Plants that pump oils, resins and similar thick liquids need to keep grit out of their pumps and nozzles. A plain strainer has to be opened for cleaning, which stops the line every shift. They need a pipeline filter that one operator cleans by hand in under a minute while the liquid keeps flowing. Collected dirt is let out at longer intervals with the line shut. For service, the inside must be reachable while the pipe connections stay made.

The filter hangs in a horizontal DN50 line, indoors, among oily equipment. Operators wear gloves. Sometimes cleaning is forgotten, so a completely blocked filter must survive full line pressure.

| Need | Target or limit |
|---|---|
| Volume | 1,500 a year |
| Pipe connection | two G2 female threads to ISO 228-1, in line, for stud ends 24 mm long |
| Length between port faces | 200 mm at most |
| Width across the pipe | 200 mm at most |
| Height above the pipe axis | 170 mm at most |
| Room below the pipe axis, including opening for service | 550 mm |
| Mass, empty | 10 kg at most |
| Pressure | 16 bar working, 24 bar proof |
| Liquid temperature | up to 80 °C |
| Flow | 10 m³/h of oil at 100 mPa·s, clean loss 0.4 bar at most |
| Particles held back | all over 0.25 mm |
| Blocked filter | no damage at 16 bar across it |
| Hand force for cleaning, at up to 1 bar loss | 100 N at most |
| Room for settled dirt | 0.2 litres at least |
| Factory cost | aim 250 US dollars |

## Design

**What the brief asks of the structure**

Three load cases size the parts.

- Proof pressure, 24 bar, acts on the housing.
- A blocked screen has 16 bar outside and nothing inside. If its clean outlet is a 50 mm neck, the thrust along the shaft is 1.6 × π/4 × 50² = 3.1 kN.
- A hand pushes with 100 N at the rim of the control. At 89 mm radius that is 8.9 N·m, taken as 9.

**Cleaning without stopping the flow**

| Option | Verdict |
|---|---|
| Two strainers with a changeover valve | two housings and a valve work against the cost aim |
| Backflushing | needs a waste line at every filter |
| Fixed screen, scraper carried round it | the turning scraper cage needs its own bearings outside the screen |
| Turning screen, fixed scraper | chosen: the shaft carries the screen itself, at the price of a second turning seal at the screen's outlet |

Dirt stays on the outside of the screen, where a blade peels it off and it falls into a bowl.

**A surface that can be scraped and blocked**

Woven mesh snags a blade. Punched holes of 0.2 mm need sheet about 0.2 thick, and such a tube, 60 across and 137 long, buckles near 2.42 × 193,000 × (0.2/60)^2.5 / (137/60) = 0.13 MPa, or 1.3 bar. A stack of discs would work, but has over a hundred pieces to thread on. A bought wedge-wire tube is one piece.

The wire is 1 wide and 2 deep with 0.2 slots that open inward, so a grain that enters goes through. Blocked at 16 bar, its hoop stress is 1.6 × 1.2 × 30 / 1 = 58 MPa. One turn buckles near 3EI/(R³ × pitch) = 4.2 MPa, or 42 bar.

There are 115 slots on a 60 diameter: 115 × 0.2 × π × 60 = 4,335 mm². Half blocked, that still exceeds the 1,963 mm² of a 50 mm pipe.

**Hanging the screen below the pipe**

With a screen along the pipe, two 30 deep ports leave 140 of the permitted 200 mm. The screen and its end pieces need 190, and the hand drive would have to turn a corner. So the screen hangs below the pipe, the wheel sits above, and one straight shaft joins them.

The head stays in the line and the bowl drops off. It must fall 201 mm to clear the foot screws, which puts its drain plug 495 below the axis. Each extra millimetre of screen costs two of that room.

**Parting dirty from clean in a 60 mm barrel**

The inlet stops at a wall round the middle chamber and turns down through a kidney-shaped window. Clean liquid rises inside the screen, through the top end's three windows (1,270 mm²) and its neck (π/4 × (43² − 13.9²) = 1,300 mm²), then leaves by the other port. These throats are smaller than the pipe bore; the barrel and bowl leave no room for more.

The neck runs 0.15 clear in a 50 bore. An O-ring closes that gap with 16% squeeze. At the bottom, the shaft's 0.1 diametral clearance is finer than the slots.

**Holding the shaft and the screen**

Two bronze bushes carry a 13.9 shaft. A pinned collar bears on the upper bush's flange, so pressure cannot push the shaft out. A blocked screen loads that 5 mm spring pin to 3,140 / (2 × 12.6) = 125 MPa and the flange to 3,140 / 170 = 18 MPa.

The lower bush sits in a foot plate on two stays, 182.3 long, screwed into the head. Pins at both ends of each stay centre the foot. End play is 0.3, set by machined lengths without shims.

**Blade pressure**

The blade is 0.3 spring strip, free for 12.4 mm and set 0.46 into the screen. It bends 0.52 along its own normal, so it presses with 3EIδ/L³, about 50 N. Its post, 8 square, bends about 0.06 under that, which leaves contact at mid-length.

**Sealing and turning by hand**

Three braided PTFE rings seal the shaft. A lip seal would have less friction, but packing can be tightened in service and holds the wheel where it is left.

The hand would have to follow a lever's end all the way round. A 178 wheel can be gripped afresh anywhere, and its rim stands 75 above the vent valve, which leaves room for a glove. The estimated torque is 5.2 N·m, or 65 N at the rim's centre line, still to be tested. An arrow on one spoke shows clockwise, which runs the screen against the blade's edge.

**Housing under pressure**

The bowl is 100 outside with a 2.5 wall: 2.4 × 97.5 / 5 = 47 MPa at proof. A cast bowl with a 5 wall adds about 1.3 kg and uses most of the mass margin. Four M8 bolts share 2.4 × π/4 × 109² = 22.4 kN, or 153 MPa each. A 4 high register centres the bowl before its O-ring is squeezed by 20%.

A shut line can trap liquid at up to 16 bar and 80 °C. With a drain plug alone, it would spray whoever loosens the plug. A vent valve on top of the head's inlet side, which is open to the bowl, lets this pressure off through a hose first. Its G1/8 shank is 8 long and the barrel's wall only 5, so a boss makes the thread 11 long.

**Materials and processes at 1,500 a year**

Oil and resin do not call for a stainless housing, so the cost aim keeps stainless for the shaft and the parts inside.

| Piece | Material | Process and what it asks |
|---|---|---|
| Head | cast steel | investment cast; passages that slides can leave, stock on the seats |
| Bowl | DC01 | spun; one wall thickness, large end radius |
| Bowl flange | S235 | laser cut, bored; seal side machined after welding |
| Two flank channels | S235, 3 mm | laser cut, folded, welded to the head |
| Drain boss | S235 | turned |
| Handwheel | aluminium A356 | gravity die cast, broached; draft, chip room |
| Shaft | 316 | turned, milled, drilled, ground |
| Gland nut | 11SMnPb30 | turned from hexagon bar |
| Follower; bushes | brass C360; phosphor bronze | turned |
| Collar, stays, scraper post | 316 | turned and drilled from bar |
| Screen end pieces | 316 | turned, reamed in line after welding |
| Foot plate, clamp strip | 316 | laser cut; foot seats milled in one set-up |
| Blade | 301 spring strip | laser cut, edge ground |

Bought: screen tube, O-rings, packing, pins, fasteners, drain plug and washer, vent valve, shipping caps.

**Building from the head downwards**

1. Weld the channels to the head, and the flange and drain boss to the bowl. Machine the seal side and paint.
2. Weld the end pieces to the screen tube, ream them in line and fit the neck O-ring.
3. Press in the upper bush. Pin the collar to the shaft and insert it from below.
4. Add packing, follower and gland nut, then the stays.
5. Slide on the screen and pin it.
6. Fit the foot plate with its bush and post. Clamp the blade so that it touches all along.
7. Bolt on the bowl, screw in the vent valve, fit the wheel, adjust the gland and pressure test.

**Check against the brief**

| Target | Verdict |
|---|---|
| 1,500 a year | met by choice of process: casting dies and a spinning former, no press tools |
| G2 ports | met: threaded 26 deep |
| Length, width | met: 180 and 178 mm |
| Height above axis | met: 149 mm |
| Room below axis | met: 495 mm with the bowl lowered |
| Mass | estimated 8.1 kg; to be weighed |
| 16 and 24 bar | bowl wall passes: 47 MPa at proof against DC01's 140; bolt class, preload and prying to be worked out; bowl end, flange and head to be tested |
| 80 °C | met: NBR takes about 100 °C |
| Clean loss | estimated 0.25 bar at 10 m³/h; to be tested |
| 0.25 mm particles | 0.2 slots leave 0.05 to spare; the screen's order must still set their tolerance |
| Blocked at 16 bar | wire passes: 58 MPa against a yield of about 200, buckling at 42 bar; pins, with the wheel's torque added, to be checked against their rated shear load; end pieces and screen welds to be tested |
| 100 N hand force | estimated 65 N; to be tested |
| Cleaned in a minute, in flow | one turn scrapes the whole screen; turns needed, and whether dirt settles in moving oil, to be tested |
| 0.2 litres of dirt | met: about 0.27 below the screen |
| Cost | not costed, quotes to be got before release; served by the carbon steel housing, spun bowl and bought screen |

Weak spots:

- End play may scatter by about 0.2 either way, so each unit is checked.
- On a fully blocked screen, thrust friction adds about 3,140 × 0.15 × 9 = 4.2 N·m. With the 5.2 above, the wheel then needs about 9.4 / 0.08 = 118 N. The brief's 100 N goes up to 1 bar only, so the buyer must be asked whether this will do.
- The head's port rings, gland boss and vent boss are heavier than the 5 mm barrel between them, so they need their own feeders.
- The post has only 0.05 clearance in its slot, and an oversize bar will not enter.
- The vent valve protects only those who open it first: nothing locks the drain plug while the bowl is under pressure. This hazard stays open: the plug needs a lock that only the opened vent valve frees, and the model has none yet.

design.py (build123d, millimetres) builds the pieces and their assembly, and ends with product, the parts list, where each made piece names the folder of its shop programs.

FILE: design.py
"""Hand-cleaned edge filter, DN50: the handwheel turns a wedge-wire screen past a fixed scraper."""
from math import radians, tan

from build123d import *

# Stations (_Z) lie along the shaft, from the port axis toward the wheel; the inlet is on +Y.

BREAK = 0.5  # edge break on turned pieces
PRESS_FIT = 0.05  # closes a bush's bore by about 0.04

# Ports: G2 to ISO 228-1, for stud ends 24 long to ISO 1179
PORT_Y, PORT_AF, PORT_FLAT, PORT_CHAMFER, PORT_CORNER, PORT_CONE = 90, 75, 22.5, 2.5, 8, 25
PORT_THREAD, PORT_MINOR, PORT_PITCH = 59.614, 56.656, 2.309
PORT_THREAD_DEPTH, PORT_DEPTH = 26, 30

# Head
BODY_D = 60
BOSS_Z, BOSS_AF, BOSS_CORNER, BOSS_HEIGHT, BOSS_TAPER, BLEND = 44, 35, 8, 28, 13, 3
ARROW_LENGTH, ARROW_STEM, ARROW_HEAD, ARROW_Z, ARROW_RELIEF = 40, 6, 14, 3, 1.5
FLANGE_SIDE, FLANGE_R, FLANGE_Z, FLANGE_T, FLANGE_GAP, FLANGE_EDGE = 122, 11, -29, 12, 1, 1.5
FACE_Z = FLANGE_Z - FLANGE_T - FLANGE_GAP
BOLT_PITCH, BOLT_D, BOLT_HOLE, WASHER_T, SPRING_WASHER_T = 100, 8, 9, 1.6, 2
BODY_BORE, NECK_W, NECK_R, DIVIDER_Y = 50, 58, 53, 12
CHAMBER_D, CHAMBER_Z, CHAMBER_WALL, GLAND_WALL_D = 44, -2, 6, 32
CAST_WALL, CAST_FILLET = 5, 2
FLARE, FLARE_Z, KIDNEY_FLARE_Z = 6, -12, -13  # below these the inlet's wall and its kidney widen, to the area of a 40 bore
FACE_INSET = 3  # the raised face reaches round the bolts, so they clamp solid metal
REGISTER_D, REGISTER_T = 94.8, 4  # centres the bowl before the O-ring is touched
PAD_W, PAD_HEIGHT = 16, 8
DECK_Z = FACE_Z - REGISTER_T

# Vent valve, on top of the inlet side; its thread is G1/8 to ISO 228-1
VENT_Y, VENT_Z, VENT_BOSS_D = 37.5, 36, 18
VENT_THREAD, VENT_PITCH, VENT_SHANK = 9.728, 0.907, 8

# Gland: M24 x 2, whose core is the packing bore; the nut has 3.5 more turns, and the follower stands 4.5 in the plain bore
NUT_Z, NUT_AF, NUT_HEX, NUT_BORE = 58, 27, 5.5, 14.5
GLAND_THREAD, GLAND_PITCH, GLAND_MOUTH = 24, 2, 29
NUT_LENGTH, NUT_RELIEF_D, NUT_RELIEF, GLAND_TAP = 26, 21.2, 4, 19
PACKING_D, PACKING_T, PACKING_RINGS = GLAND_THREAD - GLAND_PITCH, 3.5, 3  # 4 mm square packing, as squeezed
FOLLOWER_D, FOLLOWER_BORE, FOLLOWER_T, FOLLOWER_EDGE = 21.8, 14.2, 11.5, 0.3
PULLER_D, PULLER_R, PULLER_TAP, PULLER_DRILL = 2, 9, 4, 6  # two screws draw the follower out for repacking
PACKING_Z = NUT_Z - NUT_LENGTH - FOLLOWER_T - PACKING_RINGS * PACKING_T

# Brackets: open channels; the filter hangs in its pipe line
BRACKET_W, BRACKET_Z, BRACKET_T, BRACKET_BEND, BRACKET_TAB = 60, -5.5, 3, 3, 5
BRACKET_X = FLANGE_SIDE / 2 + BRACKET_TAB
BRACKET_LENGTH = 36.5
BRACKET_LEG = BRACKET_Z - FLANGE_Z
BRACKET_SLANT = FLARE_Z - FLANGE_Z

# Bowl; its drain is G1/2 to ISO 228-1
BOWL_D, BOWL_END_Z, BOWL_END_R, BOWL_FLANGE_T = 100, -265, 30, 14
BOWL_T, SOCKET_D, SOCKET_DEPTH = 2.5, 100.6, 7
ORING_D, ORING_CORD, GROOVE_W, GROOVE_DEPTH = 102, 3.5, 5, 2.8  # 20% squeeze; the groove looks up as installed
GROOVE_D = ORING_D + 2 * ORING_CORD
BOWL_BORE = BOWL_D - 2 * BOWL_T
BOWL_LENGTH = FACE_Z - BOWL_FLANGE_T + SOCKET_DEPTH - BOWL_END_Z
DRAIN_THREAD, DRAIN_PITCH = 20.955, 1.814
DRAIN_D, DRAIN_HEIGHT, DRAIN_HOLE, DRAIN_SPIGOT, DRAIN_WASHER_T = 34, 15, 28, 27.4, 1.5

# Handwheel
WHEEL_D, RIM_D, RIM_Z = 178, 18, 140
HUB_Z, HUB_LENGTH, HUB_D, HUB_END_D, HUB_DRAFT = 77, 36, 39, 30, 3
SPOKES, SPOKE_W, SPOKE_T, SPOKE_ROOT, SPOKE_INSET = 3, 13, 11, 26, 3
MARK_D, MARK_R, MARK_DEPTH = 7, 13.5, 0.5
RECESS_D, RECESS_DEPTH = 10, 10.5
TURN_ARROW, TURN_ARROW_R, TURN_ARROW_RELIEF = (11, 3, 6), 50, 1  # on the upper spoke, clockwise
RIM_R, RIM_HEIGHT = (WHEEL_D - RIM_D) / 2, RIM_Z - HUB_Z
SQUARE, SQUARE_DEPTH, PILOT_D, PILOT_DEPTH, WHEEL_SCREW, WHEEL_SCREW_HOLE = 11, 13, 11.2, 16, 5, 5.5

# Bearings: only machined faces lie in the chain that sets the end play
BORE, END_PLAY, SPOT_D, SPOT_DEPTH = 14, 0.3, 26, 1
BUSH_D, BUSH_LENGTH, BUSH_FLANGE_D, BUSH_FLANGE_T, BUSH_RELIEF = 18, 8, 24, 2, 1
COLLAR_D, COLLAR_T, PIN_D = 22, 12, 5
BUSH_Z = CHAMBER_Z + SPOT_DEPTH
COLLAR_Z = BUSH_Z - BUSH_FLANGE_T - COLLAR_T

# Screen: a bought wedge-wire tube, ground to 0.05 run-out; each slot opens inward, and all add up to 4,300 mm2
SCREEN_D, SCREEN_Z, GAP, TURNS, WIRE_W, WIRE_DEPTH = 60, -55, 0.2, 114, 1, 2
BARS, BAR_W, BAR_DEPTH, BAR_SINK, RING_BORE, RING_LENGTH = 16, 2, 3, 0.4, 50, 8
WIRE_PITCH = WIRE_W + GAP
OPEN_LENGTH = TURNS * WIRE_PITCH + GAP
SCREEN_LENGTH = OPEN_LENGTH + 2 * RING_LENGTH

# The screen's ends: both are centred on the shaft, and the neck's O-ring parts the dirty side from the clean
END_T, END_LEAD, SPIGOT_D, SPIDER_TOP = 6, 3, RING_BORE - 0.05, -2
WINDOWS, WINDOW_D, WINDOW_HUB_D, WINDOW_WEB, WINDOW_R, WINDOW_DEPTH = 3, 47, 19, 3, 4.5, 11.5
SEAL_D, SEAL_DEPTH, SEAL_LEAD, NECK_D, NECK_BORE = 50, 11, 1.5, 49.7, 43
NECK_RING_D, NECK_RING_CORD, NECK_GROOVE_D, NECK_GROOVE_W = 45, 2.5, 45.8, 3.2  # 16% squeeze
NECK_TOP, NECK_GROOVE_Z = DECK_Z + SEAL_DEPTH - 1 - SCREEN_Z, DECK_Z + SEAL_DEPTH / 2 - SCREEN_Z
SCREEN_END_Z = SCREEN_Z - SCREEN_LENGTH
DRIVE_Z = SCREEN_END_Z - END_T - COLLAR_T
FOOT_Z = DRIVE_Z - END_PLAY - BUSH_FLANGE_T

# Shaft
SHAFT_D = BORE - 0.1
SHAFT_END_Z, SHAFT_SQUARE, SHAFT_SQUARE_LENGTH, SHAFT_TAP, SHAFT_DRILL = -240, SQUARE - 0.1, 12, 14, 18
SHAFT_TOP_Z = HUB_Z + SHAFT_SQUARE_LENGTH
PIN_STATIONS = (COLLAR_Z + COLLAR_T / 2, DRIVE_Z + COLLAR_T / 2)

# Stays and foot plate: a pin on each end of a stay fits a bored seat, so the foot bush stands on the shaft's axis
STAY_R, STAY_AF, SEAT_D, SEAT_DEPTH, FIT = 38.5, 12, 9, 3.5, 0.03
STUD_D, STUD_PITCH, STUD_LENGTH, STUD_RELIEF_D, STUD_RELIEF, STUD_TAP, STUD_DRILL = 8, 1.25, 14, 6.2, 3, 16, 18.5
FOOT_T, FOOT_HUB_D, FOOT_ARM, FOOT_FILLET = 8, 30, 15, 5
FOOT_SCREW, FOOT_HOLE, FOOT_TAP, FOOT_DRILL = 5, 5.5, 11, 14
STAY_LENGTH, STAY_PIN_D, STAY_PIN_LENGTH = DECK_Z - FOOT_Z, SEAT_D - FIT, SEAT_DEPTH - BREAK

# Scraper, on the side away from the inlet: a clockwise turn of the wheel runs the screen against the blade's edge
POST_R, POST_SIDE, POST_ANGLE = 37.5, 8, 36
KEY_W, KEY_DEPTH, POST_HOLE = POST_SIDE + 0.05, 4, 4.3  # a slot in the foot plate sets the post's angle
TENON_SEAT, TENON_LENGTH, TENON_REAM, TENON_DRILL = 6, 7, 8, 10  # its tenon slides into a reamed hole in the head
BLADE_W, BLADE_T, BLADE_OVERLAP, BLADE_CORNER, BLADE_BEVEL, BLADE_TRAVEL = 20.4, 0.3, 3, 2, 25, 2
CLAMP_T, CLAMP_SCREWS, CLAMP_PITCH, CLAMP_SCREW, CLAMP_HOLE = 2, 4, 40, 4, 4.5
POST_PLACE = Rot(0, 0, -90) * Pos(POST_R, 0, 0) * Rot(0, 0, -POST_ANGLE)
POST_Z, TENON_D = FOOT_Z - KEY_DEPTH, TENON_SEAT - FIT
POST_LENGTH = DECK_Z - BREAK - POST_Z
BLADE_LENGTH = OPEN_LENGTH + 2 * BLADE_OVERLAP
BLADE_Z = SCREEN_Z - SCREEN_LENGTH / 2
CLAMP_STATIONS = [(i - (CLAMP_SCREWS - 1) / 2) * CLAMP_PITCH for i in range(CLAMP_SCREWS)]

# Shipping caps
CAP_D, CAP_T, CAP_WELL_D, CAP_WELL_DEPTH = 66, 1.5, 38, 15
CAP_SKIRT = 10
CAP_SKIRT_D = PORT_THREAD  # it grips the thread's crests, but is drawn at the major diameter like the thread

LOCK_WASHERS = {4: (7, 4.1, 1.2), 5: (8.8, 5.1, 1.6)}  # DIN 7980: outside, bore, thickness
TAP_DRILL = {2: 1.6, 4: 3.3, 5: 4.2, 8: 6.8}
UP = (Align.CENTER, Align.CENTER, Align.MIN)
DOWN = (Align.CENTER, Align.CENTER, Align.MAX)


def half_section(*points):
    """A face through (diameter, z) points, to be revolved about Z."""
    with BuildSketch(Plane.XZ) as section:
        Polygon(*[(d / 2, z) for d, z in points], align=None)
    return section.sketch


def ring_section(outside, inside, height, edge=BREAK):
    with BuildSketch(Plane.XZ) as section:
        with Locations((inside / 2, 0)):
            Rectangle((outside - inside) / 2, height, align=Align.MIN)
        if edge:
            chamfer(section.vertices(), edge)
    return section.sketch


def blind_hole(d, depth, core, drill_depth):
    """The room of a drilled hole whose mouth is opened to d, down from z = 0."""
    with BuildPart() as hole:
        revolve(half_section((0, 0), (d, 0), (d, -depth), (core, -depth), (core, -drill_depth),
                             (0, -drill_depth - core / 2 * tan(radians(20)))), Axis.Z)
    return hole.part


def tapped_hole(d, thread_depth, drill_depth):
    return blind_hole(d, thread_depth, TAP_DRILL[d], drill_depth)


def arrow(length, stem, head):
    """It points along -X."""
    tail, barb = length / 2, head - length / 2
    with BuildSketch() as outline:
        Polygon((tail, 0), (tail, stem / 2), (barb, stem / 2), (barb, head / 2), (-tail, 0), align=None)
        mirror(about=Plane.XZ)
    return outline.sketch


def flare(width, top):
    """Seen along the ports: this wide down to the top station, and wider by FLARE a side from a little further down."""
    with BuildPart() as wedge:
        with BuildSketch(Plane.XZ):
            Polygon((0, 0), (0, 2 * DECK_Z), (width / 2 + FLARE, 2 * DECK_Z), (width / 2 + FLARE, top - 2 * FLARE),
                    (width / 2, top), (width / 2, 0), align=None)
            mirror(about=Plane.YZ)
        extrude(amount=-PORT_Y)
    return wedge.part


def hexagon(across, height):
    """A hexagon standing on z = 0, its upper corners chamfered at 30 degrees."""
    with BuildPart() as block:
        with BuildSketch():
            RegularPolygon(across / 2, 6, major_radius=False)
        extrude(amount=height)
        revolve(half_section((across - 1, height), (across + 7, height), (across + 7, height - 4 * tan(radians(30)))),
                Axis.Z, mode=Mode.SUBTRACT)
    return block.part


PORT_FACES = [Location((0, side * PORT_Y, 0), (-side * 90, 0, 0)) for side in (1, -1)]


def port_boss():
    corners = PORT_AF + 12
    with BuildPart() as boss:
        with BuildSketch() as outline:
            RegularPolygon(PORT_AF / 2, 6, major_radius=False)
            fillet(outline.vertices(), PORT_CORNER)
        extrude(amount=-2 * PORT_FLAT)
        revolve(half_section((0, 0), (PORT_AF - 1, 0), (corners, -PORT_CHAMFER),
                             *[(d, (d - PORT_AF) / 2 / tan(radians(PORT_CONE)) - PORT_FLAT) for d in (corners, BODY_BORE)], (0, -PORT_FLAT)),
                Axis.Z, mode=Mode.INTERSECT)
    return boss.part


def barrel():
    """The tube between the ports, with the gland boss blended into it."""
    with BuildPart() as tube:
        with BuildSketch(Plane((0, 0, 0), x_dir=(0, 0, -1), z_dir=(0, 1, 0))):
            Circle(BODY_D / 2)
        extrude(amount=PORT_Y - PORT_FLAT, both=True)
        with BuildSketch(Plane.XY.offset(BOSS_Z - BOSS_HEIGHT)) as root:
            spread = BOSS_HEIGHT * tan(radians(BOSS_TAPER))
            RegularPolygon(BOSS_AF / 2 + spread, 6, major_radius=False, rotation=30)
            fillet(root.vertices(), BOSS_CORNER + spread)
        extrude(amount=BOSS_HEIGHT, taper=BOSS_TAPER)
        fillet(tube.edges(Select.NEW), BLEND)
        with Locations(*PORT_FACES):
            add(port_boss())
        fillet(tube.edges(Select.NEW).filter_by(GeomType.CIRCLE), BLEND)
    return tube.part


def inlet_neck():
    """The wall round the inlet window."""
    with BuildPart() as neck:
        with BuildSketch(Plane.XY.offset(FLANGE_Z)) as outline:
            Circle(NECK_R)
            with Locations((0, DIVIDER_Y - CAST_WALL)):
                Rectangle(NECK_W + 2 * FLARE, NECK_R, align=(Align.CENTER, Align.MIN), mode=Mode.INTERSECT)
            fillet(outline.vertices().group_by(Axis.Y)[-1], CAST_WALL + CAST_FILLET)
        extrude(amount=-FLANGE_Z)
        add(flare(NECK_W, FLARE_Z), mode=Mode.INTERSECT)
    return neck.part


def head_outside():
    """The head as a solid, without passages, register or machining."""
    with BuildPart() as head:
        # Flange, raised face, neck and the pad behind the stays' threads
        with BuildSketch(Plane.XY.offset(FLANGE_Z)):
            RectangleRounded(FLANGE_SIDE, FLANGE_SIDE, FLANGE_R)
        extrude(amount=-FLANGE_T)
        fillet(head.edges().group_by(Axis.Z)[-1], FLANGE_EDGE)
        with BuildSketch(Plane.XY.offset(FACE_Z)):
            RectangleRounded(FLANGE_SIDE, FLANGE_SIDE, FLANGE_R)
            offset(amount=-FACE_INSET)
        extrude(amount=FLANGE_GAP)
        fillet(head.faces().filter_by(Plane.XY).sort_by(Axis.Z)[1].inner_wires()[0].edges(), 0.8)
        with BuildSketch(Plane.XY.offset(FLANGE_Z)):
            Circle(NECK_W / 2)
            Rectangle(NECK_W, DIVIDER_Y, align=(Align.CENTER, Align.MIN))
        extrude(amount=-FLANGE_Z)
        add(inlet_neck())
        with BuildSketch(Plane.XY.offset(FLANGE_Z)):
            SlotCenterToCenter(2 * STAY_R, PAD_W)
        extrude(amount=PAD_HEIGHT)
        back = head.faces().filter_by(Plane.XY).sort_by_distance((BOLT_PITCH / 2, BOLT_PITCH / 2, FLANGE_Z))[0]
        fillet(back.inner_wires()[0].edges(), FLANGE_EDGE)
        add(barrel())
        # A raised flow arrow on each flank
        with BuildSketch(Plane.YZ.shift_origin((0, 0, ARROW_Z))):
            add(arrow(ARROW_LENGTH, ARROW_STEM, ARROW_HEAD))
        extrude(amount=BODY_D / 2 + ARROW_RELIEF, both=True)
        # The vent valve's boss
        with Locations((0, VENT_Y, 0)):
            Cone(VENT_BOSS_D / 2 + VENT_Z * tan(radians(BOSS_TAPER)), VENT_BOSS_D / 2, VENT_Z, align=UP)
    return head.part


def inlet_passage():
    """From the inlet port to the wall round the middle chamber."""
    wall_d, roof = CHAMBER_D + 2 * CHAMBER_WALL, CHAMBER_Z + CHAMBER_WALL
    with BuildPart() as passage:
        with BuildSketch(Plane.XZ.offset(-DIVIDER_Y)):
            Circle(BODY_BORE / 2)
        extrude(amount=-PORT_Y)
        revolve(half_section((0, FACE_Z), (wall_d, FACE_Z), (wall_d, roof), (GLAND_WALL_D, roof), (GLAND_WALL_D, BOSS_Z), (0, BOSS_Z)),
                Axis.Z, mode=Mode.SUBTRACT)
    return passage.part


def inlet_window():
    """The kidney that leads from the inlet passage into the bowl."""
    width = NECK_W - 2 * CAST_WALL
    with BuildPart() as window:
        with BuildSketch() as kidney:
            Circle(NECK_R - CAST_WALL)
            Circle(CHAMBER_D / 2 + CHAMBER_WALL, mode=Mode.SUBTRACT)
            with Locations((0, DIVIDER_Y)):
                Rectangle(width + 2 * FLARE, NECK_R, align=(Align.CENTER, Align.MIN), mode=Mode.INTERSECT)
            fillet(kidney.vertices(), CAST_FILLET)
        extrude(amount=2 * FACE_Z)
        add(flare(width, KIDNEY_FLARE_Z), mode=Mode.INTERSECT)
    return window.part


def outlet_passage():
    """From the middle chamber, under the gland, to the outlet port."""
    with BuildPart() as passage:
        with BuildSketch(Plane.XZ.offset(CHAMBER_WALL - DIVIDER_Y)):
            Circle(BODY_BORE / 2)
        extrude(amount=PORT_Y + DIVIDER_Y)
        with BuildSketch(Plane.XY.offset(CHAMBER_Z)):
            SlotCenterPoint((0, DIVIDER_Y), (0, 0), GLAND_WALL_D)
        extrude(amount=BOSS_Z, mode=Mode.SUBTRACT)
    return passage.part


def make_head():
    seal_z, bush_top = DECK_Z + SEAL_DEPTH, BUSH_Z + BUSH_LENGTH + BREAK
    with BuildPart() as head:
        add(head_outside())
        revolve(half_section((0, FACE_Z), (REGISTER_D, FACE_Z), (REGISTER_D, DECK_Z + 1), (REGISTER_D - 2, DECK_Z), (0, DECK_Z)), Axis.Z)
        for passage in (inlet_passage(), inlet_window(), outlet_passage()):
            add(passage, mode=Mode.SUBTRACT)
        # Neck seal's bore, middle chamber, thrust face, bush seat, packing bore and gland thread
        revolve(half_section(
            (0, DECK_Z), (SEAL_D + 2 * SEAL_LEAD * tan(radians(30)), DECK_Z), (SEAL_D, DECK_Z + SEAL_LEAD), (SEAL_D, seal_z),
            (CHAMBER_D, seal_z), (CHAMBER_D, CHAMBER_Z), (SPOT_D, CHAMBER_Z), (SPOT_D, BUSH_Z), (BUSH_D, BUSH_Z), (BUSH_D, bush_top),
            (NUT_BORE, bush_top), (NUT_BORE, PACKING_Z), (PACKING_D, PACKING_Z), (PACKING_D, BOSS_Z - GLAND_TAP),
            (GLAND_THREAD, BOSS_Z - GLAND_TAP), (GLAND_THREAD, BOSS_Z - (GLAND_MOUTH - GLAND_THREAD) / 2),
            (GLAND_MOUTH, BOSS_Z), (0, BOSS_Z)), Axis.Z, mode=Mode.SUBTRACT)
        # Port threads
        for face in PORT_FACES:
            revolve(face * half_section(
                (0, 0), (PORT_THREAD + 2, 0), (PORT_THREAD, -1), (PORT_THREAD, -PORT_THREAD_DEPTH), (PORT_MINOR, -PORT_THREAD_DEPTH),
                (PORT_MINOR, -PORT_DEPTH), (0, -PORT_DEPTH - PORT_MINOR / 2)), Axis.Y, mode=Mode.SUBTRACT)
        # The vent valve's thread, through into the inlet passage
        with Locations((0, VENT_Y, VENT_Z)):
            Cylinder(VENT_THREAD / 2, 2 * VENT_SHANK, align=DOWN, mode=Mode.SUBTRACT)
        # Bolt holes, the stays' seats and threads, and the hole for the post's tenon
        with Locations((0, 0, FLANGE_Z)), GridLocations(BOLT_PITCH, BOLT_PITCH, 2, 2):
            Hole(BOLT_HOLE / 2, FLANGE_T + FLANGE_GAP)
        with Locations(Location((0, 0, DECK_Z), (180, 0, 0))), PolarLocations(STAY_R, 2):
            add(tapped_hole(STUD_D, STUD_TAP, STUD_DRILL), mode=Mode.SUBTRACT)
            Cylinder(SEAT_D / 2, SEAT_DEPTH, align=DOWN, mode=Mode.SUBTRACT)
        with Locations(POST_PLACE * Location((0, 0, DECK_Z), (180, 0, 0))):
            add(blind_hole(TENON_SEAT, TENON_REAM, TENON_SEAT - 0.2, TENON_DRILL), mode=Mode.SUBTRACT)
    return head.part

def make_bracket():
    """A channel, web on z = 0 and outer end on x = 0; its legs are notched over the flange, and slanted past the inlet."""
    with BuildPart() as bracket:
        with BuildSketch(Plane.YZ) as channel:
            Rectangle(BRACKET_W, BRACKET_LEG + FLANGE_T, align=(Align.CENTER, Align.MAX))
            with Locations((0, -BRACKET_T)):
                Rectangle(BRACKET_W - 2 * BRACKET_T, BRACKET_LEG + FLANGE_T, align=(Align.CENTER, Align.MAX), mode=Mode.SUBTRACT)
            fillet(channel.vertices().group_by(Axis.Y)[-2], BRACKET_BEND)
            fillet(channel.vertices().group_by(Axis.Y)[-1], BRACKET_BEND + BRACKET_T)
        extrude(amount=-BRACKET_LENGTH)
        with Locations((-BRACKET_TAB, 0, -BRACKET_LEG)):
            Box(BRACKET_LENGTH, BRACKET_W, FLANGE_T, align=(Align.MAX, Align.CENTER, Align.MAX), mode=Mode.SUBTRACT)
        with BuildSketch(Plane.XZ), Locations((-BRACKET_LENGTH, -BRACKET_LEG)):
            Polygon((0, 0), (BRACKET_SLANT / 2, 0), (0, BRACKET_SLANT), align=None)
        extrude(amount=BRACKET_W, both=True, mode=Mode.SUBTRACT)
    return bracket.part


def make_bowl():
    with BuildPart() as bowl:
        Cylinder(BOWL_D / 2, BOWL_LENGTH, align=UP)
        fillet(bowl.edges().sort_by(Axis.Z)[0], BOWL_END_R)
        offset(amount=-BOWL_T, openings=bowl.faces().sort_by(Axis.Z)[-1])
        Hole(DRAIN_HOLE / 2)
    return bowl.part

def make_bowl_flange():
    with BuildPart() as flange:
        with BuildSketch():
            RectangleRounded(FLANGE_SIDE, FLANGE_SIDE, FLANGE_R)
            Circle(BOWL_BORE / 2, mode=Mode.SUBTRACT)
        extrude(amount=BOWL_FLANGE_T)
        Cylinder(SOCKET_D / 2, SOCKET_DEPTH, align=UP, mode=Mode.SUBTRACT)
        chamfer(flange.faces().sort_by(Axis.Z)[-1].inner_wires()[0].edges(), BREAK)
        with BuildSketch(Plane.XY.offset(BOWL_FLANGE_T)):
            Circle(GROOVE_D / 2)
            Circle(GROOVE_D / 2 - GROOVE_W, mode=Mode.SUBTRACT)
        extrude(amount=-GROOVE_DEPTH, mode=Mode.SUBTRACT)
        with GridLocations(BOLT_PITCH, BOLT_PITCH, 2, 2):
            Hole(BOLT_D / 2)
    return flange.part


def make_drain_boss():
    with BuildPart() as boss:
        revolve(half_section((DRAIN_THREAD, BOWL_T), (DRAIN_SPIGOT, BOWL_T), (DRAIN_SPIGOT, 0), (DRAIN_D, 0),
                             (DRAIN_D, BREAK - DRAIN_HEIGHT), (DRAIN_D - 2 * BREAK, -DRAIN_HEIGHT),
                             (DRAIN_THREAD, -DRAIN_HEIGHT)), Axis.Z)
    return boss.part


def wheel_casting():
    root, tip = Vector(0, HUB_D / 2, SPOKE_ROOT), Vector(0, RIM_R - SPOKE_INSET, RIM_HEIGHT)
    face_d = HUB_D - 2 * (HUB_LENGTH - SPOKE_ROOT) * tan(radians(HUB_DRAFT))
    with BuildPart() as spoke:
        with BuildSketch(Plane(tip, x_dir=(1, 0, 0), z_dir=root - tip).offset(-SPOKE_INSET)):
            Ellipse(SPOKE_W / 2, SPOKE_T / 2)
        extrude(amount=(root - tip).length + SPOKE_T)
        with Locations((0, RIM_R - RIM_D / 2 + BREAK, RIM_HEIGHT)):  # fills the undercut between spoke and rim
            Box(SPOKE_W - 0.1, 2, 4, align=DOWN)
    with BuildPart() as turn_arrow:
        with BuildSketch(), Locations((0, TURN_ARROW_R)):
            add(arrow(*TURN_ARROW), rotation=180)
        extrude(amount=RIM_HEIGHT)
        add(Pos(0, 0, TURN_ARROW_RELIEF) * spoke.part, mode=Mode.INTERSECT)
    with BuildPart() as wheel:
        revolve(half_section((0, 0), (HUB_END_D, 0), (HUB_D, SPOKE_ROOT), (face_d, HUB_LENGTH), (0, HUB_LENGTH)), Axis.Z)
        fillet(wheel.faces().filter_by(GeomType.PLANE).edges(), 1)
        with Locations((0, 0, RIM_HEIGHT)):
            Torus(RIM_R, RIM_D / 2)
        with PolarLocations(0, SPOKES):
            add(spoke.part)
        add(turn_arrow.part)
        # Ejector seats at the roots of the lower spokes
        with Locations((0, 0, HUB_LENGTH)), PolarLocations(MARK_R, 2, start_angle=210, angular_range=240):
            Hole(MARK_D / 2, MARK_DEPTH)
    return wheel.part


def make_handwheel():
    with BuildPart() as wheel:
        add(wheel_casting())
        with Locations((0, 0, HUB_LENGTH)):
            CounterBoreHole(WHEEL_SCREW_HOLE / 2, RECESS_D / 2, RECESS_DEPTH)
        Hole(PILOT_D / 2, PILOT_DEPTH)
        Box(SQUARE, SQUARE, SQUARE_DEPTH, align=UP, mode=Mode.SUBTRACT)
    return wheel.part


def make_shaft():
    with BuildPart() as shaft:
        with Locations((0, 0, SHAFT_END_Z)):
            Cylinder(SHAFT_D / 2, SHAFT_TOP_Z - SHAFT_END_Z, align=UP)
        chamfer(shaft.edges().filter_by(GeomType.CIRCLE), 2 * BREAK)
        with BuildSketch(Plane.XY.offset(HUB_Z)):
            Circle(BORE)
            Rectangle(SHAFT_SQUARE, SHAFT_SQUARE, mode=Mode.SUBTRACT)
        extrude(amount=SHAFT_SQUARE_LENGTH, mode=Mode.SUBTRACT)
        with Locations((0, 0, SHAFT_TOP_Z)):
            add(tapped_hole(WHEEL_SCREW, SHAFT_TAP, SHAFT_DRILL), mode=Mode.SUBTRACT)
        with Locations(*[Location((0, 0, z), (90, 0, 0)) for z in PIN_STATIONS]):
            Hole(PIN_D / 2)
    return shaft.part


def make_gland_nut():
    """The underside of the hexagon lies on z = 0."""
    tip = NUT_HEX - NUT_LENGTH
    with BuildPart() as nut:
        add(hexagon(NUT_AF, NUT_HEX))
        revolve(half_section((0, 0), (NUT_RELIEF_D, 0), (NUT_RELIEF_D, -NUT_RELIEF), (GLAND_THREAD, -NUT_RELIEF),
                             (GLAND_THREAD, tip + 1.5), (GLAND_THREAD - 3, tip), (0, tip)), Axis.Z)
        Hole(NUT_BORE / 2)
    return nut.part


def make_follower():
    with BuildPart() as follower:
        revolve(ring_section(FOLLOWER_D, FOLLOWER_BORE, FOLLOWER_T, FOLLOWER_EDGE), Axis.Z)
        with Locations((0, 0, FOLLOWER_T)), PolarLocations(PULLER_R, 2):
            add(tapped_hole(PULLER_D, PULLER_TAP, PULLER_DRILL), mode=Mode.SUBTRACT)
    return follower.part


def make_bush():
    """The flange lies under z = 0."""
    d = BUSH_D + PRESS_FIT
    with BuildPart() as bush:
        revolve(half_section((BORE, BUSH_LENGTH), (d - 2 * BREAK, BUSH_LENGTH), (d, BUSH_LENGTH - 1), (d, 0), (BUSH_FLANGE_D, 0),
                             (BUSH_FLANGE_D, -BUSH_FLANGE_T), (BORE + 2 * BREAK, -BUSH_FLANGE_T), (BORE, BREAK - BUSH_FLANGE_T)), Axis.Z)
        revolve(ring_section(BUSH_FLANGE_D, BUSH_D - BUSH_RELIEF, BUSH_RELIEF, 0), Axis.Z, mode=Mode.SUBTRACT)
    return bush.part


def make_thrust_collar():
    with BuildPart() as collar:
        revolve(ring_section(COLLAR_D, BORE, COLLAR_T), Axis.Z)
        with Locations(Location((0, 0, COLLAR_T / 2), (90, 0, 0))):
            Hole(PIN_D / 2)
    return collar.part


def make_top_end():
    """The shoulder that meets the screen lies on z = 0."""
    with BuildPart() as end:
        revolve(half_section(
            (BORE, -RING_LENGTH), (SPIGOT_D - BREAK, -RING_LENGTH), (SPIGOT_D, BREAK - RING_LENGTH), (SPIGOT_D, 0), (SCREEN_D, 0),
            (SCREEN_D, END_T - END_LEAD), (SCREEN_D - 2, END_T), (NECK_D, END_T), (NECK_D, NECK_TOP - 1), (NECK_D - 2 * BREAK, NECK_TOP),
            (NECK_BORE, NECK_TOP), (NECK_BORE, SPIDER_TOP), (BORE, SPIDER_TOP)), Axis.Z)
        revolve(Pos(0, 0, NECK_GROOVE_Z - NECK_GROOVE_W / 2) * ring_section(SEAL_D, NECK_GROOVE_D, NECK_GROOVE_W, 0),
                Axis.Z, mode=Mode.SUBTRACT)
        with BuildSketch(Plane.XY.offset(-RING_LENGTH)) as windows:
            Circle(WINDOW_D / 2)
            Circle(WINDOW_HUB_D / 2, mode=Mode.SUBTRACT)
            with PolarLocations(0, WINDOWS):
                Rectangle(WINDOW_D, WINDOW_WEB, align=(Align.MIN, Align.CENTER), mode=Mode.SUBTRACT)
            fillet(windows.vertices(), WINDOW_R)
        extrude(amount=WINDOW_DEPTH, mode=Mode.SUBTRACT)
    return end.part


def make_bottom_end():
    """The hub's thrust face lies on z = 0."""
    shoulder = COLLAR_T + END_T
    top = shoulder + RING_LENGTH
    with BuildPart() as end:
        revolve(half_section(
            (BORE, 0), (COLLAR_D - 2 * BREAK, 0), (COLLAR_D, BREAK), (COLLAR_D, COLLAR_T), (SCREEN_D - 2, COLLAR_T),
            (SCREEN_D, COLLAR_T + END_LEAD), (SCREEN_D, shoulder), (SPIGOT_D, shoulder), (SPIGOT_D, top - BREAK),
            (SPIGOT_D - BREAK, top), (BORE, top)), Axis.Z)
        with Locations(Location((0, 0, COLLAR_T / 2), (90, 0, 0))):
            Hole(PIN_D / 2)
    return end.part


def make_stay():
    """The shoulder that meets the foot plate lies on z = 0."""
    pin, tip = STAY_LENGTH + STAY_PIN_LENGTH, STAY_LENGTH + STUD_LENGTH
    with BuildPart() as stay:
        with BuildSketch():
            RegularPolygon(STAY_AF / 2, 6, major_radius=False)
        extrude(amount=STAY_LENGTH)
        revolve(half_section(
            (0, -STAY_PIN_LENGTH), (STAY_PIN_D - 2 * BREAK, -STAY_PIN_LENGTH), (STAY_PIN_D, BREAK - STAY_PIN_LENGTH), (STAY_PIN_D, pin),
            (STUD_RELIEF_D, pin), (STUD_RELIEF_D, pin + STUD_RELIEF), (STUD_D, pin + STUD_RELIEF), (STUD_D, tip - 1),
            (STUD_D - 2, tip), (0, tip)), Axis.Z)
        with Locations(Location((0, 0, -STAY_PIN_LENGTH), (180, 0, 0))):
            add(tapped_hole(FOOT_SCREW, FOOT_TAP, FOOT_DRILL), mode=Mode.SUBTRACT)
    return stay.part


def make_scraper_post():
    with BuildPart() as post:
        Box(POST_SIDE, POST_SIDE, POST_LENGTH, align=UP)
        Cylinder(TENON_D / 2, POST_LENGTH + TENON_LENGTH, align=UP)
        chamfer(post.edges().sort_by(Axis.Z)[-1], 2 * BREAK)
        add(tapped_hole(CLAMP_SCREW, FOOT_TAP, FOOT_DRILL), rotation=(180, 0, 0), mode=Mode.SUBTRACT)
        with Locations(*[Location((0, 0, BLADE_Z - POST_Z + s), (90, 0, 0)) for s in CLAMP_STATIONS]):
            Hole(CLAMP_SCREW / 2)
    return post.part


def make_scraper_blade():
    """Flat as cut; its edge reaches 0.46 into the screen (50 N). The slots set this, and the round corners lead it on."""
    edge = POST_SIDE / 2 - BLADE_W
    with BuildPart() as blade:
        with BuildSketch() as outline:
            with Locations((edge, 0)):
                Rectangle(BLADE_W, BLADE_LENGTH, align=(Align.MIN, Align.CENTER))
            fillet(outline.vertices().group_by(Axis.X)[0], BLADE_CORNER)
            with Locations(*[(0, s) for s in CLAMP_STATIONS]):
                SlotCenterToCenter(BLADE_TRAVEL, CLAMP_HOLE, mode=Mode.SUBTRACT)
        extrude(amount=BLADE_T)
        with BuildSketch(Plane.XZ):
            Polygon((edge, 0), (edge + BLADE_T / tan(radians(BLADE_BEVEL)), BLADE_T), (edge, BLADE_T), align=None)
        extrude(amount=BLADE_LENGTH, both=True, mode=Mode.SUBTRACT)
    return blade.part


def make_clamp_strip():
    with BuildPart() as strip:
        with BuildSketch():
            RectangleRounded(POST_SIDE, BLADE_LENGTH, 1)
        extrude(amount=CLAMP_T)
        with Locations(*[(0, s) for s in CLAMP_STATIONS]):
            Hole(CLAMP_HOLE / 2)
    return strip.part


def foot_outline():
    with BuildSketch() as outline:
        SlotCenterToCenter(2 * STAY_R, FOOT_ARM)
        SlotCenterPoint((0, -POST_R / 2), (0, 0), FOOT_ARM)
        Circle(FOOT_HUB_D / 2)
        fillet(outline.vertices().sort_by_distance((0, 0, 0))[:6], FOOT_FILLET)
    return outline.sketch


def make_foot_plate():
    """The face that meets the stays lies on z = FOOT_T."""
    with BuildPart() as plate:
        extrude(foot_outline(), FOOT_T)
        Hole(BUSH_D / 2)
        with Locations((0, 0, FOOT_T)), PolarLocations(STAY_R, 2):
            CounterBoreHole(FOOT_HOLE / 2, SEAT_D / 2, SEAT_DEPTH)
        with Locations(POST_PLACE * Pos(0, 0, FOOT_T)):
            Box(KEY_W, 2 * FOOT_ARM, KEY_DEPTH, align=DOWN, mode=Mode.SUBTRACT)
            Hole(POST_HOLE / 2)
    return plate.part


# Bought parts

def make_screen_tube():
    # V wire, point inward, welded on bars between two end rings; its helix is drawn as rings
    point = SCREEN_D / 2 - WIRE_DEPTH
    with BuildPart() as tube:
        with PolarLocations(point + BAR_SINK - BAR_DEPTH / 2, BARS, 180 / BARS):
            Box(BAR_DEPTH, BAR_W, OPEN_LENGTH)
        with BuildSketch(Plane.XZ):
            with GridLocations(0, WIRE_PITCH, 1, TURNS):
                Polygon((point, 0), (SCREEN_D / 2, -WIRE_W / 2), (SCREEN_D / 2, WIRE_W / 2), align=None)
            with Locations((RING_BORE / 2, 0)), GridLocations(0, OPEN_LENGTH + RING_LENGTH, 1, 2):
                Rectangle((SCREEN_D - RING_BORE) / 2, RING_LENGTH, align=(Align.MIN, Align.CENTER))
        revolve(axis=Axis.Z, clean=False)
    return tube.part


def make_washer(outside, inside, thickness, split=False):
    with BuildPart() as washer:
        revolve(ring_section(outside, inside, thickness, 0), Axis.Z, 350 if split else 360)
    return washer.part


def make_bolt():
    with BuildPart() as bolt:
        add(hexagon(13, 5.3))
        Cylinder(BOLT_D / 2, 30, align=DOWN)
    return bolt.part


def make_socket_screw(d, length, head_d, head_height, key, rounding=BREAK):
    with BuildPart() as screw:
        Cylinder(head_d / 2, head_height, align=UP)
        fillet(screw.edges().sort_by(Axis.Z)[-1], rounding)
        Cylinder(d / 2, length, align=DOWN)
        with BuildSketch(Plane.XY.offset(head_height)):
            RegularPolygon(key / 2, 6, major_radius=False)
        extrude(amount=-0.6 * head_height, mode=Mode.SUBTRACT)
    return screw.part


def make_spring_pin():
    # As driven in: its slit has closed, from 5.5 across when free
    with BuildPart() as pin:
        Cylinder(PIN_D / 2, COLLAR_D)
        Hole(PIN_D / 2 - 1)
    return pin.part


def make_o_ring(bore, cord):
    with BuildPart() as ring:
        Torus((bore + cord) / 2, cord / 2)
    return ring.part


def make_drain_plug():
    with BuildPart() as plug:
        add(hexagon(19, 12))
        Cylinder(13, 4, align=UP)
        Cylinder(DRAIN_THREAD / 2, 14, align=DOWN)
    return plug.part


def make_vent_valve():
    """The underside of the hexagon lies on z = 0; the hose tail points along Y."""
    with BuildPart() as valve:
        add(hexagon(14, 14))
        add(Pos(0, 0, 14) * hexagon(10, 6))
        Cylinder(VENT_THREAD / 2, VENT_SHANK, align=DOWN)
        with Locations(Location((0, 0, 8), (-90, 0, 0))):
            Cylinder(3, 18, align=UP)
    return valve.part


def make_port_cap():
    """The flange's underside lies on z = 0; the skirt grips in the port's thread."""
    skirt, well, floor = CAP_SKIRT_D - 2 * CAP_T, CAP_WELL_D + 2 * CAP_T, CAP_T - CAP_WELL_DEPTH
    with BuildPart() as cap:
        revolve(half_section((0, floor), (CAP_WELL_D, floor), (CAP_WELL_D, CAP_T), (CAP_D, CAP_T), (CAP_D, 0), (CAP_SKIRT_D, 0),
                             (CAP_SKIRT_D, -CAP_SKIRT), (skirt, -CAP_SKIRT), (skirt, 0), (well, 0), (well, -CAP_WELL_DEPTH),
                             (0, -CAP_WELL_DEPTH)), Axis.Z)
        fillet(cap.edges().group_by(Axis.Z)[-1], BREAK)
    return cap.part


AXIS_HEIGHT = PORT_Y + CAP_T
LYING = Location((0, 0, AXIS_HEIGHT), (90, 0, 0))
WHEEL_SIDE, BOWL_SIDE = [0, -1, 0], [0, 1, 0]


def station(z, x=0, y=0):
    return LYING * Pos(x, y, z)


def copies(name, count):
    return [f"{name}-{i + 1}" for i in range(count)]


def thread(male, d, pitch, z0, z1, x=0, y=0):
    return {"male": male, "d": d, "pitch": pitch, "from": [x, y, z0], "to": [x, y, z1]}


if __name__ == "__main__":
    flip = Rot(180, 0, 0)
    corners = [(x * BOLT_PITCH / 2, y * BOLT_PITCH / 2) for y in (1, -1) for x in (-1, 1)]
    flanks = [LYING * Rot(0, 0, angle) for angle in (0, 180)]
    blade_seat = station(BLADE_Z) * POST_PLACE * Location((0, POST_SIDE / 2, 0), (-90, 0, 0))
    bracket, bush, stay, bolt, pin, cap = make_bracket(), make_bush(), make_stay(), make_bolt(), make_spring_pin(), make_port_cap()
    washer, spring_washer = make_washer(16, 8.4, WASHER_T), make_washer(14.8, 8.2, SPRING_WASHER_T, split=True)
    packing = make_washer(PACKING_D, SHAFT_D, PACKING_T)
    foot_screw, clamp_screw = make_socket_screw(FOOT_SCREW, 16, 8.5, 5, 4), make_socket_screw(CLAMP_SCREW, 10, 7.6, 2.2, 2.5, 1.8)
    lock = {d: make_washer(*sizes, split=True) for d, sizes in LOCK_WASHERS.items()}
    on_lock = {d: Pos(0, 0, sizes[2]) for d, sizes in LOCK_WASHERS.items()}
    wheel_seat = station(HUB_Z + HUB_LENGTH - RECESS_DEPTH)
    foot_seats = [station(FOOT_Z - FOOT_T, x) * flip for x in (STAY_R, -STAY_R)]
    clamp_seats = [*[blade_seat * Pos(0, s, BLADE_T + CLAMP_T) for s in CLAMP_STATIONS], station(FOOT_Z - FOOT_T) * POST_PLACE * flip]

    assembly = Compound(children=[
        LYING * make_head(),  # Head-1
        *[flank * Pos(BRACKET_X, 0, BRACKET_Z) * bracket for flank in flanks],  # Bracket
        station(BOWL_END_Z) * make_bowl(),  # Bowl-1
        station(FACE_Z - BOWL_FLANGE_T) * make_bowl_flange(),  # Bowl flange-1
        station(BOWL_END_Z) * make_drain_boss(),  # Drain boss-1
        station(BOWL_END_Z - DRAIN_HEIGHT) * flip * make_washer(26, 21, DRAIN_WASHER_T),  # Drain washer-1
        station(BOWL_END_Z - DRAIN_HEIGHT - DRAIN_WASHER_T) * flip * make_drain_plug(),  # Drain plug-1
        station(VENT_Z, 0, VENT_Y) * Rot(0, 0, -90) * make_vent_valve(),  # Vent valve-1
        station(FACE_Z - GROOVE_DEPTH / 2) * make_o_ring(ORING_D, ORING_CORD),  # O-ring-1
        *[station(FLANGE_Z, x, y) * washer for x, y in corners],  # Washer
        *[station(FLANGE_Z + WASHER_T, x, y) * Rot(0, 0, -90) * spring_washer for x, y in corners],  # Spring washer
        *[station(FLANGE_Z + WASHER_T + SPRING_WASHER_T, x, y) * Rot(0, 0, 30 * (y > 0)) * bolt for x, y in corners],  # Bolt
        *[LYING * face * cap for face in PORT_FACES],  # Port cap
        *[station(PACKING_Z + i * PACKING_T) * packing for i in range(PACKING_RINGS)],  # Packing
        station(NUT_Z - NUT_LENGTH - FOLLOWER_T) * make_follower(),  # Follower-1
        station(NUT_Z - NUT_HEX) * make_gland_nut(),  # Gland nut-1
        station(BUSH_Z) * bush,  # Bush-1
        station(FOOT_Z) * flip * bush,  # Bush-2
        LYING * make_shaft(),  # Shaft-1
        station(COLLAR_Z) * make_thrust_collar(),  # Thrust collar-1
        *[station(z) * Rot(90, 0, 0) * pin for z in PIN_STATIONS],  # Spring pin
        station(HUB_Z) * make_handwheel(),  # Handwheel-1
        wheel_seat * on_lock[WHEEL_SCREW] * make_socket_screw(WHEEL_SCREW, 25, 8.5, 5, 4),  # Wheel screw-1
        station(SCREEN_Z) * make_top_end(),  # Top end-1
        station(DRIVE_Z) * make_bottom_end(),  # Bottom end-1
        station(BLADE_Z) * make_screen_tube(),  # Screen tube-1
        station(SCREEN_Z + NECK_GROOVE_Z) * make_o_ring(NECK_RING_D, NECK_RING_CORD),  # Neck ring-1
        station(POST_Z) * POST_PLACE * make_scraper_post(),  # Scraper post-1
        *[station(FOOT_Z, x) * stay for x in (STAY_R, -STAY_R)],  # Stay
        station(FOOT_Z - FOOT_T) * make_foot_plate(),  # Foot plate-1
        *[seat * lock[FOOT_SCREW] for seat in (*foot_seats, wheel_seat)],  # Lock washer M5
        *[seat * on_lock[FOOT_SCREW] * foot_screw for seat in foot_seats],  # Foot screw
        blade_seat * make_scraper_blade(),  # Scraper blade-1
        blade_seat * Pos(0, 0, BLADE_T) * make_clamp_strip(),  # Clamp strip-1
        *[seat * lock[CLAMP_SCREW] for seat in clamp_seats],  # Lock washer M4
        *[seat * on_lock[CLAMP_SCREW] * clamp_screw for seat in clamp_seats],  # Clamp screw
    ])

    SILVER, YELLOW, BLUE = "#c4c2be paint", "#f0b92d paint", "#35b1d8 plastic"
    STEEL = {"material": "mild steel S235", "finish": SILVER}
    STAINLESS = {"material": "stainless steel 316", "finish": "stainless steel"}
    blade_side = list(blade_seat.z_axis.direction)

    product = {
        "name": "Hand-cleaned edge filter DN50",
        "yearly": 1500,

        "pieces": {
            "Head": {"folder": "head", "material": "cast steel", "finish": SILVER, "threads": [
                thread(False, GLAND_THREAD, GLAND_PITCH, BOSS_Z, BOSS_Z - GLAND_TAP),
                thread(False, VENT_THREAD, VENT_PITCH, VENT_Z, BODY_BORE / 2, y=VENT_Y),
                *[thread(False, STUD_D, STUD_PITCH, DECK_Z + SEAT_DEPTH, DECK_Z + STUD_TAP, x) for x in (STAY_R, -STAY_R)],
                *[{"male": False, "d": PORT_THREAD, "pitch": PORT_PITCH, "from": [0, side * PORT_Y, 0],
                   "to": [0, side * (PORT_Y - PORT_THREAD_DEPTH), 0]} for side in (1, -1)]]},
            "Bracket": {"folder": "bracket", **STEEL},
            "Bowl": {"folder": "bowl", "material": "steel DC01", "finish": SILVER},
            "Bowl flange": {"folder": "bowl_flange", **STEEL},
            "Drain boss": {"folder": "drain_boss", **STEEL, "threads": [thread(False, DRAIN_THREAD, DRAIN_PITCH, -DRAIN_HEIGHT, BOWL_T)]},
            "Handwheel": {"folder": "handwheel", "material": "aluminium A356", "finish": YELLOW},
            "Shaft": {"folder": "shaft", **STAINLESS},
            "Gland nut": {"folder": "gland_nut", "material": "free-cutting steel 11SMnPb30", "finish": SILVER,
                          "threads": [thread(True, GLAND_THREAD, GLAND_PITCH, -NUT_RELIEF, NUT_HEX - NUT_LENGTH)]},
            "Follower": {"folder": "follower", "material": "brass C360", "finish": "brass"},
            "Bush": {"folder": "bush", "material": "phosphor bronze", "finish": "bronze"},
            "Thrust collar": {"folder": "thrust_collar", **STAINLESS},
            "Top end": {"folder": "top_end", **STAINLESS},
            "Bottom end": {"folder": "bottom_end", **STAINLESS},
            "Scraper post": {"folder": "scraper_post", **STAINLESS},
            "Stay": {"folder": "stay", **STAINLESS,
                     "threads": [thread(True, STUD_D, STUD_PITCH, STAY_LENGTH + STAY_PIN_LENGTH + STUD_RELIEF, STAY_LENGTH + STUD_LENGTH)]},
            "Foot plate": {"folder": "foot_plate", **STAINLESS},
            "Scraper blade": {"folder": "scraper_blade", "material": "stainless spring steel 301", "finish": "stainless steel",
                              "flexible": True},
            "Clamp strip": {"folder": "clamp_strip", **STAINLESS},
            "Screen tube": {"bought": "ground wedge-wire screen tube 60 x 153 with end rings, V wire 1 x 2, slot 0.2", **STAINLESS},
            "Neck ring": {"bought": "ORING 45x2.5", "material": "rubber NBR"},
            "Bolt": {"bought": "ISO4017 M8x30", "finish": SILVER},
            "Washer": {"bought": "ISO7089 M8", "finish": SILVER},
            "Spring washer": {"bought": "spring lock washer DIN 127 B8", "material": "spring steel", "finish": SILVER},
            "O-ring": {"bought": "ORING 102x3.5", "material": "rubber NBR"},
            "Packing": {"bought": "braided PTFE gland packing ring 14 x 22 x 4", "material": "PTFE", "finish": "white plastic"},
            "Spring pin": {"bought": "spring pin ISO 8752 5 x 22", **STAINLESS},
            "Wheel screw": {"bought": "ISO4762 M5x25", "finish": "blackened steel"},
            "Foot screw": {"bought": "ISO4762 M5x16", **STAINLESS},
            **{f"Lock washer M{d}": {"bought": f"spring lock washer DIN 7980 size {d}", **STAINLESS} for d in LOCK_WASHERS},
            "Clamp screw": {"bought": "ISO7380 M4x10", **STAINLESS},
            "Drain plug": {"bought": "screw plug DIN 910 G1/2", "material": "steel", "finish": "zinc steel",
                           "threads": [thread(True, DRAIN_THREAD, DRAIN_PITCH, 0, -14)]},
            "Drain washer": {"bought": "copper washer DIN 7603 A 21 x 26", "material": "copper", "finish": "copper"},
            "Vent valve": {"bought": "screw-down bleed valve G1/8 for 40 bar at 100 degrees C, with captive seal and hose tail", **STAINLESS,
                           "threads": [thread(True, VENT_THREAD, VENT_PITCH, 0, -VENT_SHANK)]},
            "Port cap": {"bought": "push-in pipe protection cap DN50", "material": "LDPE", "finish": BLUE},
        },
        "bodies": {
            "housing": ["Head-1"],
            "rotor": ["Shaft-1", "Handwheel-1", "Wheel screw-1", "Lock washer M5-3", "Thrust collar-1", *copies("Spring pin", 2),
                      "Top end-1", "Bottom end-1", "Screen tube-1", "Neck ring-1"],
            "inlet cap": ["Port cap-1"],
            "outlet cap": ["Port cap-2"],
        },
        "joins": [
            # TIG seams; the screen's ends are fused on without filler, and reamed in line afterwards
            ["Bracket-1", "Head-1", "weld"], ["Bracket-2", "Head-1", "weld"],
            ["Bowl-1", "Bowl flange-1", "weld"], ["Drain boss-1", "Bowl-1", "weld"],
            ["Screen tube-1", "Top end-1", "weld"], ["Screen tube-1", "Bottom end-1", "weld"],
            ["Bush-1", "Head-1", "press"], ["Bush-2", "Foot plate-1", "press"],
            ["Spring pin-1", "Shaft-1", "press"], ["Spring pin-1", "Thrust collar-1", "press"],
            ["Spring pin-2", "Shaft-1", "press"], ["Spring pin-2", "Bottom end-1", "press"],
        ],
        # The gland nut has two more turns to take up the packing; it is listed with the housing, as set
        "joints": [
            {"name": "wheel", "type": "hinge", "on": "housing", "moves": "rotor", "at": [0, 0, AXIS_HEIGHT],
             "axis": BOWL_SIDE, "holds_by": ["Packing-1", "Shaft-1"]},
            # The shipping caps only stick in the ports, and are pulled out before the pipes go on
            {"name": "inlet cap", "type": "slide", "on": "housing", "moves": "inlet cap", "at": [0, 0, AXIS_HEIGHT + PORT_Y],
             "axis": [0, 0, 1], "range": [0, 40], "loose": True},
            {"name": "outlet cap", "type": "slide", "on": "housing", "moves": "outlet cap", "at": [0, 0, AXIS_HEIGHT - PORT_Y],
             "axis": [0, 0, -1], "range": [0, 40], "loose": True},
        ],
        "bends": [["Scraper blade-1", "Screen tube-1"]],
        "order": [
            {"put": ["Head-1"]},
            {"put": ["Bracket-1"], "from": [1, 0, 0], "travel": 50},
            {"put": ["Bracket-2"], "from": [-1, 0, 0], "travel": 50},
            {"put": ["Bush-1"], "from": BOWL_SIDE, "travel": 70},
            {"group": "spindle", "steps": [
                {"put": ["Shaft-1"]},
                {"put": ["Thrust collar-1"], "from": WHEEL_SIDE, "travel": 120},
                {"put": ["Spring pin-1"], "from": [0, 0, 1], "travel": 30}]},
            {"put": ["@spindle"], "from": BOWL_SIDE, "travel": 150},
            *[{"put": [name], "from": WHEEL_SIDE, "travel": 90} for name in (*copies("Packing", PACKING_RINGS), "Follower-1", "Gland nut-1")],
            {"put": copies("Stay", 2), "from": BOWL_SIDE, "travel": 30},
            {"group": "element", "steps": [
                {"put": ["Screen tube-1"]},
                {"put": ["Top end-1"], "from": WHEEL_SIDE, "travel": 20},
                {"put": ["Bottom end-1"], "from": BOWL_SIDE, "travel": 20},
                {"put": ["Neck ring-1"], "from": WHEEL_SIDE, "travel": 20}]},
            {"put": ["@element"], "from": BOWL_SIDE, "travel": 220},
            {"put": ["Spring pin-2"], "from": [0, 0, 1], "travel": 50},
            {"group": "foot", "steps": [
                {"put": ["Foot plate-1"]},
                *[{"put": [name], "from": WHEEL_SIDE, "travel": 20} for name in ("Bush-2", "Scraper post-1")],
                *[{"put": [name], "from": BOWL_SIDE, "travel": 20} for name in ("Lock washer M4-5", "Clamp screw-5")]]},
            {"put": ["@foot"], "from": BOWL_SIDE, "travel": 220},
            *[{"put": copies(name, 2), "from": BOWL_SIDE, "travel": 30} for name in ("Lock washer M5", "Foot screw")],
            {"put": ["Scraper blade-1"], "from": blade_side, "travel": 30},
            {"put": ["Clamp strip-1"], "from": blade_side, "travel": 30},
            *[{"put": copies(name, CLAMP_SCREWS), "from": blade_side, "travel": 30} for name in ("Lock washer M4", "Clamp screw")],
            {"group": "bowl", "steps": [
                {"put": ["Bowl-1"]},
                {"put": ["Bowl flange-1"], "from": WHEEL_SIDE, "travel": 20},
                *[{"put": [name], "from": BOWL_SIDE, "travel": 25} for name in ("Drain boss-1", "Drain washer-1", "Drain plug-1")],
                {"put": ["O-ring-1"], "from": WHEEL_SIDE, "travel": 20}]},
            {"put": ["@bowl"], "from": BOWL_SIDE, "travel": 220},
            *[{"put": copies(name, 4), "from": WHEEL_SIDE, "travel": 40} for name in ("Washer", "Spring washer", "Bolt")],
            {"put": ["Vent valve-1"], "from": WHEEL_SIDE, "travel": 40},
            {"put": ["Handwheel-1"], "from": WHEEL_SIDE, "travel": 30},
            *[{"put": [name], "from": WHEEL_SIDE, "travel": 80} for name in ("Lock washer M5-3", "Wheel screw-1")],
            {"put": ["Port cap-1"], "from": [0, 0, 1], "travel": 30},
            {"put": ["Port cap-2"], "from": [0, 0, -1], "travel": 30},
        ],
        "show": [{"move": {"inlet cap": 40}, "seconds": 1}, {"move": {"wheel": 720}, "seconds": 5}],
        "stands": False,
        "mounted": ["Head-1"],  # it hangs in the pipe line
        "spec": {
            "mates": [["Head-1", "G2"], ["Head-1", "G1/8"], ["Drain boss-1", "G1/2"]],
            "loads": [{"in": "Bowl-1", "bar": 16}, {"in": "Head-1", "bar": 16}, {"joint": "wheel", "newton_metres": 9}],
            "flows": [{"of": "oil", "bar": 16, "in": [0, 0, AXIS_HEIGHT + PORT_Y - PORT_DEPTH],
                       "out": [0, 0, AXIS_HEIGHT - PORT_Y + PORT_DEPTH]}],
        },
    }
